**Product: adapter that holds a thermometer in a ground glass joint, size NS 29/32**

**Who and why**
- Chemistry teaching and research labs, for distillation and heated flasks.
- Users push thermometers through tight bungs. Stems snap and cut hands, and the depth is hard to set.

**What it must do**
- Hold a thermometer, probe or gas inlet tube at any depth, sealed.
- Take stems sold as 6 mm, which measure 5.5 to 6.5 mm.
- Let the stem slide with no more than 15 N while its depth is set.
- Then hold any of these stems against a 10 N push from above.
- Close and open with wet hands, without tools.

**What it must fit**
- Socket NS 29/32 to ISO 383: 29.2 mm at the wide end, taper 1:10 on diameter, 32 mm long.
- The usual size 29 joint clip, which needs a body of about 27 mm just above the joint.

**Conditions**
- Full vacuum to ambient pressure. No overpressure duty.
- Vapour up to 150 °C; steam sterilising at 121 °C.
- Water, ethanol and acetone. Nothing that the vapour touches in use may swell or leach.
- Condensate must run back into the flask.

**Size**
- No more than 60 mm above the socket, because that length of thermometer is lost.

**Service**
- Parts that wear should be replaceable from ordinary laboratory stock.

**Business**
- 5,000 a year.
- Trade price about €25; cost to make no more than €12.
- Processes and suppliers are open.

**Design reasoning**

**What vacuum and hands do to it**

Full vacuum is about 0.1 N/mm². On the 29.2 mm joint it gives 0.1 × π/4 × 29.2² = 67 N, which pulls the adapter into its socket. On a stem it gives 2.4 N at 5.5 mm and 3.3 N at 6.5 mm. The 10 N push acts the same way, so under vacuum the grip must hold up to 13.3 N.

The difficult demand is the pair of stem forces: the stem must slide below 15 N, then hold 10 N, over a spread of 1 mm in diameter. One fixed fit can't do both, so the grip has to be switched on and off by hand.

**A hollow glass stopper with a gland on top**

A thermometer with its own ground cone seals well, but its depth is fixed. A bored rubber bung is the problem we are asked to remove. That leaves a hollow stopper with a screw gland above it.

The stopper could be turned from PTFE in one piece with its neck. But PTFE grows about 0.00012 per kelvin. From 20 to 150 °C the 29.2 mm end grows by 0.00012 × 130 × 29.2 = 0.46 mm, while the glass socket hardly moves. On a 1:10 taper that is 4.6 mm of climb, or a jammed joint. Borosilicate glass 3.3 grows with the socket and stands the solvents, so the body is glass.

For the gland I take the GL 14 laboratory thread, 14 mm × 2.5 mm. Stock GL 14 caps with their seals then fit the neck, which a thread of our own would rule out. A 12 mm neck with a 9 mm bore leaves 1.25 mm on each side of the thickest stem.

**Sealing a stem that may be 5.5 or 6.5 mm**

Bare silicone squeezed on the stem adapts to the spread, but it drags on glass and meets the vapour. A solid PTFE ferrule slides and resists solvents, but it has little spring: once a thick stem has stretched it, it stays large.

I combine them. A silicone ring of 50 Shore A is cured on a thin PTFE cuff. The cuff has a flange, 12.6 mm × 0.3 mm, that lies on the glass rim, and a sleeve with a 0.2 mm wall that lines the lower part of the ring's bore. The sleeve narrows to 5.9 mm, so a 6 mm stem rubs only on PTFE while its depth is set. Its mouth opens to about 7.5 mm at the flange face.

The sleeve ends 2.4 mm above the rim, and the ring goes on to 4 mm. The top 1.6 mm is bare silicone, with a 6.5 mm bore that ends in a rounded edge. Slack, it clears the stem or just touches it. Squeezed, it closes on the stem and supplies the friction that PTFE lacks. It lies on the air side of the PTFE seal.

One bore can't serve the whole spread: on a 5.5 mm stem this ring holds only about 4.6 N of the 10. Each adapter therefore has a second, narrow seal for stems under 6 mm. Every bore diameter is 0.5 mm smaller, so the sleeve narrows to 5.4 mm and the bare silicone has a 6.0 mm bore. Its silicone is to be tinted blue to tell the two apart; the tint isn't in the model yet.

A 5.5 mm stem fits the narrow seal as a 6 mm stem fits the wide one, which holds about 25 N. For the same twist, the rubber's face grows from 80 to 85 mm² and the stem's girth shrinks, which leaves 25 × 80/85 × 5.5/6 = 22 N. A 6 mm stem stretches the narrow sleeve by 0.6 mm, as a 6.5 does the wide one at 11 N, and slides at about 11 × 5.9/5.4 = 12 N. The model shows the wide seal in place; the narrow one is the same drawing with one size changed.

**Squeeze from the thread**

Silicone keeps its volume, so pressing it flat drives it inward. A quarter turn past first contact moves the cap 0.63 mm, which is 17% of the 3.7 mm of rubber. Three eighths of a turn gives 0.94 mm, or 25%, for a 5.5 mm stem left in the wide seal. The threads could still travel about 1.8 mm then, but the narrowing below the cap's seat is only about 0.16 mm above the flange's edge. The cap therefore stops on its seal, not on its thread.

The same squeeze presses the flange on the rim and shuts the path through the thread. The lead angle is atan(2.5 / (π × 13.1)) = 3.5°. With thread friction near 0.25, equal to 14°, the cap doesn't unscrew under the ring's push.

**The glass body**

The ground cone runs from 29.2 to 26.0 mm over 32 mm, with a 1 mm eased edge below. Just above it the body steps down to about 27 mm for the clip. A short shoulder gives fingers something to pull on, and a dome leads to the neck. Above the socket the heights are 3 mm of step, 14 of shoulder, 5.5 of dome, 9.5 of open neck and 17 of cap: 49 mm. A shoulder long enough for a whole hand would break the 60 mm limit.

The wall is about 2 mm, and 1.5 mm in the neck. Vacuum loads the shoulder to only 0.1 × 13.5 / 2 = 0.7 N/mm², so even heating in the flame decides the wall. The bore has no ledge, and condensate drains.

Tube is tooled in the flame on a glass lathe, annealed, and then ground on the cone. This asks for even walls, rounded inside corners and a coarse, round thread, which GL 14 is.

**The cap**

The cost aim decides this piece. The glass needs skilled time on every body, so the cap must take little. Turning 5,000 caps a year with an inside thread would add machine time to each one; a mould with an unscrewing core spreads its cost over years of production. The cap is injection moulded in a heat-stabilised grade of PBT-GF30.

Its thread covers all 8 mm of the neck's thread, or 3.2 turns. Above it a seat tapers from 12.4 to 11.7 mm. This nips the ring's top edge and centres it, and leaves room lower down for the bulge. The 9.5 mm hole lets rubber bulge upward over a 0.5 mm radius.

Sixteen flats give wet fingers a hold. I allow 0.5 N m for a comfortable twist, which on 18.6 mm needs 27 N on each side. The outside has 0.6° of draft. Walls are 2 to 3 mm. The mould parts at the lower edge of a 20 mm collar.

**Making the seal as one**

The cuff is turned from PTFE rod, face and bore first, while solid material still supports them, then the back in light passes. Forming it from film would need its own tools. The back is etched so that silicone bonds to it, and the ring is compression moulded on it. The flange stands 0.3 mm proud of the ring all round, so the mould can clamp it there and part away from the sealing face. The narrow seal is made in the same way, with another mould core.

**Assembly**

No pieces are bought in, only tube, rod and moulding materials.

1. Form, anneal, grind, wash and gauge the glass.
2. Turn and etch the cuff, and mould the ring on it, for both seals.
3. Push the wide seal into the cap, silicone against the roof. The flange passes the thread crests, which should then keep it in when the cap is off. It overlaps them by only about 0.05 mm a side, so this hold is to be tested.
4. Screw the cap on the neck, without glue or grease.
5. Try samples with a 6 mm rod, and with a 5.5 mm rod in the narrow seal. Pack with the cone protected and the narrow seal beside it.

**Check against the brief**

- **Socket and clip:** met. The cone is 29.2 mm, 1:10 and 32 mm long; the body narrows to about 27 mm within 3 mm of the socket.
- **Height above the socket:** met, 49 mm when tight and 51 with the cap slack, against 60.
- **Drainage:** met; the bore has no ledge.
- **Stock spares:** to be tested. The neck has the GL 14 thread, so a bored GL 14 cap with its 6 mm seal should fit. The narrower seal may have no match in stock, so the stock one must also be tried on a 5.5 mm stem.
- **Sliding below 15 N:** to be tested. I estimate 2 N for a 6 mm stem and 11 N for a 6.5, and up to 12 N in the narrow seal. If PTFE friction is twice what I assume, the thickest stem in either seal could need more than 15 N, and the sleeve's waist must be widened. A 6.5 mm stem put in the narrow seal by mistake would stretch it by 1.1 mm and need about 12 × 1.1/0.6 = 22 N, which could snap the glass in the hand. The wide seal is therefore tried first, and the pack must say that the narrow one is only for stems that are loose in the wide one. A warning can be missed, so this hazard stays open until a gauge in the pack, say, keeps thick stems out.
- **Holding 10 N:** to be tested, with each stem in its own seal. I estimate 25 N at 6 mm in the wide seal and 22 N at 5.5 in the narrow one, against 12.8 and 12.4 N of push and vacuum together. The user has to pick the right seal: the wide one holds a 5.5 mm stem with only 4.6 N, which still exceeds the 2.4 N of vacuum but not the push.
- **Closing by hand:** to be tested; I estimate 0.45 N m on a 6 mm stem, against the 0.5 I allow. Opening should take about 0.32 N m; both must be tried with wet hands.
- **Vacuum seal:** to be tested on all stems. A 5.5 mm stem belongs in the narrow seal; in the wide one the PTFE closes on it only after about 0.8 mm of squeeze.
- **Vapour contact:** to be tested. Tight, vapour should meet only glass, PTFE and the stem. Slack, it can reach silicone, so the instructions must have the depth set and the gland tightened before heating.
- **150 °C and steam:** to be tested. The cap is of a heat-stabilised grade, and steam needs the cap slack.
- **Cost:** not costed, so the €12 limit isn't shown to be kept; the glass, the cap with its mould and both seals must be priced before release. The moulded cap, standard thread and lack of a film-forming tool serve it. The narrow seal adds a cuff and a ring to each adapter, and a mould core.

Three weak spots stay open. The 0.2 mm sleeve is delicate to turn, but a thick one would be too stiff for the rubber to close; a turning trial must settle the wall. A 6.5 mm stem leaves the sleeve stretched, as a 6 mm one does the narrow sleeve, so thinner stems then slide freely until the cap is tightened. If they no longer seal and hold then, the seal must be changed after a thick stem. PTFE creeps and silicone takes a set, so the user should retighten after the first heating and store the adapter with the cap slack; the grip left after repeated heating has yet to be measured.

design.py (build123d, millimetres) builds the pieces and their assembly, and ends with product, the parts list, where each made piece names the folder of its shop programs. Its other words: bodies: what moves as one, the first standing still; joins: how the copies of a body hold; joints: a tree, each at 0 in the pose drawn; holds_by: the pair that keeps a setting, or hand, or load; stops: copies that meet at the end of a range; followers: pushed along until they touch; order: each copy with the way it comes from, and how far; show: about six seconds of the product at work; comes_out: pulls right out; yearly: how many are made in a year; spec: the ratings, loads, sizes and flows of such a product.

FILE: design.py
"""Ground joint thermometer adapter: NS 29/32 cone, GL 14 compression gland for a 6 mm stem."""
from math import cos, pi, radians, tan

from build123d import *


# Glass body
CONE_D, CONE_L, TAPER = 29.2, 32, 1 / 10  # ground cone NS 29/32, ISO 383
TIP_H, TIP_R = 1, 0.9  # fire-polished edge under the ground zone
STEP_D, STEP_Z, STEP_R = 27, 36, 8  # the step that a joint clip catches
DOME_D, DOME_Z, DOME_R = 25, 50, 11
NECK_D, NECK_Z, NECK_R = 12, 55.5, 1.5
WALL, NECK_WALL = 2, 1.5
THREAD_D, PITCH = 14, 2.5  # GL 14, DIN 168, on neck and cap
THREAD_L, RUN_OUT = 8, 1
NOSE_H, RIM_R = 2, 0.3  # the neck runs on above the thread and ends in the sealing rim

# Cap
CAP_Z, CAP_H = 65, 17
COLLAR_D, COLLAR_H = 20, 2
GRIP_D, FLATS, LAND = 18.6, 16, 0.3
TOP_R, EDGE_R = 1.5, 0.3
DRAFT = 0.6
CAP_TURN = -6
HOLE_D, ROOF, LEAD_IN = 9.5, 2, 0.5
SEAT_D, SEAT_TOP_D, SEAT_H = 12.4, 11.7, 2.5  # the tapered seat nips the ring's top edge and lets the rest bulge
SEAT_R = 0.5  # on the edges that the rubber bulges round

# Seal, GL 14, 12 x 6: a silicone ring of 50 Shore A, cured on a PTFE cuff. It takes stems of 6 to 6.5.
NARROWER = 0  # 0.5 draws the second seal, packed beside the adapter, for stems of 5.5 to 6
SEAL_D, SEAL_H, SEAL_R = 12, 4, 0.5
MOUTH_D = 6.5 - NARROWER  # both ends of the sleeve, and the ring's dry band above it, which grips the stem when squeezed
FLANGE_D, FLANGE_T = 12.6, 0.3  # the cuff's face on the glass rim; the cap's thread crests keep it from dropping out
SLEEVE_H, SLEEVE_WALL = 2.4, 0.2  # the cuff's collar in the bore, turned instead of formed from film
WAIST_D, FLARE_H = 5.9 - NARROWER, 0.9  # the stem is led in to the sleeve's waist, slides on it and is sealed by it
WAIST_R, BELL_R, ROOT_R = 1, 0.7, 0.5

# Degrees past first contact, and the rubber's squeeze: as drawn (17%), clamping a 6 stem (20%), 0.5 N m on a 5.5 stem left in the wide seal (25%)
TIGHT, CLAMPED, TIGHTEST = 90, 105, 135

CONE_TOP = TIP_H + CONE_L
TIP_D = CONE_D - TAPER * CONE_L
GRIP_H = CAP_H - COLLAR_H
LEAN = tan(radians(DRAFT))
CEILING = CAP_H - ROOF
CAP_THREAD_L = CEILING - SEAT_H - (THREAD_D - SEAT_D) / 2
SQUEEZE = PITCH * TIGHT / 360
RIM_Z = CAP_Z + CEILING - SEAL_H + SQUEEZE
THREAD_TOP = RIM_Z - NOSE_H
THREAD_Z = THREAD_TOP - THREAD_L
SLACK = TIGHT + 180
FIRM, LIMIT = TIGHT - CLAMPED, TIGHT - TIGHTEST
OFF = 360 * (THREAD_TOP + RUN_OUT - CAP_Z) / PITCH


def section(corners):
    """A half section in the XZ plane through corners (r, z, radius), each rounded by its radius."""
    with BuildSketch(Plane.XZ) as half:
        Polygon(*[(r, z) for r, z, _ in corners], align=None)
        for r, z, radius in corners:
            if radius:
                fillet(half.vertices().sort_by_distance((r, z))[0], radius)
    return half.sketch


def body_outside(stock=0):
    """Corners of the glass from tip to rim, with grinding stock on the cone."""
    return [
        ((TIP_D - TAPER * TIP_H) / 2 + stock, 0, TIP_R),
        (CONE_D / 2 + stock, CONE_TOP, 0),
        (STEP_D / 2, STEP_Z, STEP_R),
        (DOME_D / 2, DOME_Z, DOME_R),
        (NECK_D / 2, NECK_Z, NECK_R),
        (NECK_D / 2, THREAD_Z - RUN_OUT, NECK_R),
        (THREAD_D / 2, THREAD_Z, 0),
        (THREAD_D / 2, THREAD_TOP, 0),
        (NECK_D / 2, THREAD_TOP + RUN_OUT, NECK_R),
        (NECK_D / 2, RIM_Z, RIM_R),
    ]


def body_inside():
    """Corners of the bore from tip to rim."""
    return [
        (TIP_D / 2 - WALL, 0, TIP_R),
        (CONE_D / 2 - WALL, CONE_TOP, STEP_R - WALL),
        (STEP_D / 2 - WALL, STEP_Z, STEP_R + WALL),
        (DOME_D / 2 - WALL, DOME_Z - WALL / 2, DOME_R - WALL),
        (NECK_D / 2 - NECK_WALL, NECK_Z - NECK_WALL, NECK_R + NECK_WALL),
        (NECK_D / 2 - NECK_WALL, RIM_Z, RIM_R),
    ]


def cuff_bore():
    """Corners of the sleeve's bore, from the flange's face up."""
    return [
        (MOUTH_D / 2, 0, BELL_R),
        (WAIST_D / 2, FLARE_H, WAIST_R),
        (WAIST_D / 2, SLEEVE_H - FLARE_H, WAIST_R),
        (MOUTH_D / 2, SLEEVE_H, 0),
    ]


def cuff_back():
    """Corners of the sleeve's bonded side, from the flange up."""
    root_r = MOUTH_D / 2 - (MOUTH_D - WAIST_D) / 2 * FLANGE_T / FLARE_H
    return [(r + SLEEVE_WALL, z, radius) for r, z, radius in [(root_r, FLANGE_T, ROOT_R), *cuff_bore()[1:]]]


def ring_outside():
    """Corners of the bare rubber, from the flange over the top to the sleeve's end."""
    return [(SEAL_D / 2, FLANGE_T, 0), (SEAL_D / 2, SEAL_H, SEAL_R), (MOUTH_D / 2, SEAL_H, SEAL_R), (MOUTH_D / 2, SLEEVE_H, 0)]


def make_glass_body():
    with BuildPart() as body:
        revolve(section(body_outside() + body_inside()[::-1]), Axis.Z)
    return body.part


def make_cap():
    outside = section([
        (0, 0, 0),
        (COLLAR_D / 2, 0, EDGE_R),
        (COLLAR_D / 2 - LEAN * COLLAR_H, COLLAR_H, EDGE_R),
        (GRIP_D / 2, COLLAR_H, 0),
        (GRIP_D / 2 - LEAN * GRIP_H, CAP_H, TOP_R),
        (0, CAP_H, 0),
    ])
    thread_and_seat = section([
        (0, 0, 0),
        (THREAD_D / 2 + LEAD_IN, 0, 0),
        (THREAD_D / 2, LEAD_IN, 0),
        (THREAD_D / 2, CAP_THREAD_L, 0),
        (SEAT_D / 2, CEILING - SEAT_H, SEAT_R),
        (SEAT_TOP_D / 2, CEILING, EDGE_R),
        (0, CEILING, 0),
    ])
    flat_r = GRIP_D / 2 * cos(pi / FLATS - LAND / GRIP_D)
    wedge = section([(flat_r, COLLAR_H, 0), (GRIP_D / 2, COLLAR_H, 0), (GRIP_D / 2, CAP_H, 0), (flat_r - LEAN * GRIP_H, CAP_H, 0)])
    with BuildPart() as cap:
        revolve(outside, Axis.Z)
        revolve(thread_and_seat, Axis.Z, mode=Mode.SUBTRACT)
        with Locations((0, 0, CAP_H)):
            Hole(HOLE_D / 2, ROOF)
        fillet(cap.faces().sort_by(Axis.Z)[-1].inner_wires()[0].edges(), EDGE_R)
        fillet(cap.faces().filter_by(Plane.XY).sort_by(Axis.Z)[-2].inner_wires()[0].edges(), SEAT_R)
        flat = extrude(wedge, pi * GRIP_D / FLATS / 2, both=True, mode=Mode.PRIVATE)
        with PolarLocations(0, FLATS, start_angle=180 / FLATS):
            add(flat, mode=Mode.SUBTRACT)
    return cap.part


def make_cuff():
    with BuildPart() as cuff:
        revolve(section([(FLANGE_D / 2, 0, 0), (FLANGE_D / 2, FLANGE_T, 0), *cuff_back(), *cuff_bore()[::-1]]), Axis.Z)
    return cuff.part


def make_sealing_ring():
    with BuildPart() as ring:
        revolve(section(ring_outside() + cuff_back()[::-1]), Axis.Z)
    return ring.part


if __name__ == "__main__":
    assembly = Compound(children=[
        Location((0, 0, 0)) * make_glass_body(),  # Glass body-1
        Location((0, 0, RIM_Z)) * make_cuff(),  # Cuff-1
        Location((0, 0, RIM_Z)) * make_sealing_ring(),  # Sealing ring-1
        Location((0, 0, CAP_Z), (0, 0, CAP_TURN)) * make_cap(),  # Cap-1
    ])

NECK_THREAD = {"male": True, "d": THREAD_D, "pitch": PITCH, "from": [0, 0, THREAD_Z], "to": [0, 0, THREAD_TOP]}
CAP_THREAD = {"male": False, "d": THREAD_D, "pitch": PITCH, "from": [0, 0, 0], "to": [0, 0, CAP_THREAD_L]}

# What the acts share: where the hand grips, and what resists it
GLAND = [["Cap-1", "Sealing ring-1"], ["Cuff-1", "Glass body-1"], ["Cap-1", "Glass body-1"]]
BY_CAP = {"joint": "cap", "grip": "Cap-1", "at": [GRIP_D / 2, 0, CAP_Z + CAP_H / 2], "hold": "Glass body-1", "source": "worked"}
STEM = {"mate": "thermometer, 6 mm stem", "hold": "Glass body-1", "by": ["Cuff-1", "Sealing ring-1"], "source": "worked"}
SOCKET = {"mate": "NS 29/32 socket", "grip": "Glass body-1", "at": [(STEP_D + DOME_D) / 4, 0, (STEP_Z + DOME_Z) / 2],
          "by": ["ground taper", "grease"], "source": "estimate"}
STEM_TRAVEL = 120

product = {
    "name": "Ground joint thermometer adapter NS 29/32, GL 14",
    "yearly": 5000,
    "pieces": {
        # The cone is ground matt, the rest is clear
        "Glass body": {"folder": "glass_body", "material": "borosilicate glass 3.3", "finish": "clear", "threads": [NECK_THREAD]},
        "Cap": {"folder": "cap", "material": "PBT-GF30", "finish": "#a02230 plastic", "threads": [CAP_THREAD]},
        "Sealing ring": {"folder": "sealing_ring", "material": "silicone", "finish": "#e6dfd0 rubber"},
        "Cuff": {"folder": "cuff", "material": "PTFE", "finish": "white plastic"},
    },
    "bodies": {"glass": ["Glass body-1"], "cap": ["Cap-1"], "seal": ["Sealing ring-1", "Cuff-1"]},
    "joins": [["Sealing ring-1", "Cuff-1", "overmould"]],
    "joints": [
        {"name": "cap", "type": "screw", "on": "glass", "moves": "cap", "at": [0, 0, CAP_Z], "axis": [0, 0, 1], "pitch": PITCH,
         "range": [LIMIT, OFF], "comes_out": True, "holds_by": ["Cap-1", "Sealing ring-1"]},
        {"name": "seal", "type": "slide", "on": "cap", "moves": "seal", "at": [0, 0, RIM_Z], "axis": [0, 0, 1],
         "range": [-SQUEEZE, -PITCH * LIMIT / 360], "holds_by": ["Cap-1", "Sealing ring-1"]},
    ],
    "followers": [{"joint": "seal", "between": ["Cuff-1", "Glass body-1"], "toward": -1}],
    # The cap ends on its seal: at the hand's full torque the squeezed ring and the cuff bear on the rim
    "stops": [{"joint": "cap", "at": LIMIT, "between": ["Cuff-1", "Glass body-1"]}],
    # The ring is moulded on the cuff, and the cap is screwed on, not pushed
    "order": [
        {"put": ["Glass body-1"]},
        {"group": "seal", "steps": [{"put": ["Cuff-1"]}, {"put": ["Sealing ring-1"], "from": [0, 0, 1], "travel": SEAL_H}]},
        {"group": "gland", "steps": [{"put": ["Cap-1"]}, {"put": ["@seal"], "from": [0, 0, -1], "travel": CAP_H}]},
        {"put": ["@gland"], "from": [0, 0, 1], "travel": CAP_H},
    ],
    "show": [
        {"move": {"cap": SLACK}, "seconds": 1},
        {"move": {"cap": OFF}, "seconds": 2},
        {"move": {"cap": TIGHT}, "seconds": 2},
        {"move": {"cap": FIRM}, "seconds": 0.7},
        {"move": {"cap": 0}, "seconds": 0.3},
    ],
    "spec": {
        "size": [CONE_D, CONE_D, CAP_Z + CAP_H],
        "grams": 26,
        "mates": [["Glass body-1", "NS 29/32 cone"], ["Glass body-1", "GL14 neck"], ["Cap-1", "GL14 cap"]],
        # With a stem clamped, the cuff seals on rim and stem; the silicone lies on the air side of both
        "wetted": ["Glass body-1", "Cuff-1"],
        "meets": ["water", "ethanol", "acetone", "autoclave"],
        "range_c": [-45, 180],
        "loads": [{"joint": "cap", "newton_metres": 0.5}],
        # The passage is open until a stem is fitted; it then serves from full vacuum to ambient
        "flows": [{"of": "vapour", "bar": 0, "in": [0, 0, TIP_H], "out": [0, 0, CAP_Z + CAP_H - ROOF / 2], "bore": WAIST_D}],
        "acts": [
            {"act": "slacken the empty gland", **BY_CAP, "from": 0, "to": SLACK, "by": GLAND,
             "curve": [[0, 150], [TIGHT / 2, 55], [TIGHT, 5], [2 * TIGHT, 0.1], [SLACK, 0.1]]},
            {"act": "push stem in", **STEM, "from": 0, "to": STEM_TRAVEL,
             "curve": [[0, 0], [SEAL_H / 2, 2], [SEAL_H, 1.5], [STEM_TRAVEL, 1.5]]},
            {"act": "tighten gland", **BY_CAP, "from": SLACK, "to": FIRM, "by": [*GLAND, "stem confining the rubber"],
             "curve": [[SLACK, 5], [2 * TIGHT, 5], [TIGHT, 10], [TIGHT / 2, 100], [0, 315], [FIRM, 450]]},
            {"act": "ground joint in", **SOCKET, "from": 0, "to": CONE_L,
             "curve": [[0, -0.25], [CONE_L - 0.5, -0.25], [CONE_L, 10]]},
            {"act": "ground joint out", **SOCKET, "from": 0, "to": CONE_L,
             "curve": [[0, 15], [0.5, 1], [2, 0.25], [CONE_L, 0.25]]},
            {"act": "loosen gland", **BY_CAP, "from": FIRM, "to": SLACK, "by": [*GLAND, "stem confining the rubber"],
             "curve": [[FIRM, 320], [0, 230], [TIGHT / 2, 70], [TIGHT, 8], [2 * TIGHT, 5], [SLACK, 5]]},
            {"act": "draw stem out, gland slack", **STEM, "from": 0, "to": STEM_TRAVEL,
             "curve": [[0, 2], [1, 1.5], [STEM_TRAVEL - SEAL_H, 1.5], [STEM_TRAVEL, 0]]},
            {"act": "run the slack cap off", **BY_CAP, "from": SLACK, "to": OFF, "by": [["Cap-1", "Glass body-1"]],
             "curve": [[SLACK, 0.1], [OFF, 0.1]]},
            {"act": "push a fresh seal into the cap", "mate": "spare GL14 seal, 12 x 6", "from": 0, "to": CEILING, "hold": "Cap-1",
             "by": ["tapered seat"], "curve": [[0, 0], [CEILING - SEAT_H / 2, 0], [CEILING, 2]], "source": "worked"},
            {"act": "screw cap close", **BY_CAP, "from": OFF, "to": 0, "by": GLAND,
             "curve": [[OFF, 0.1], [2 * TIGHT, 0.1], [TIGHT, 5], [TIGHT / 2, 75], [0, 215]]},
        ],
    },
}
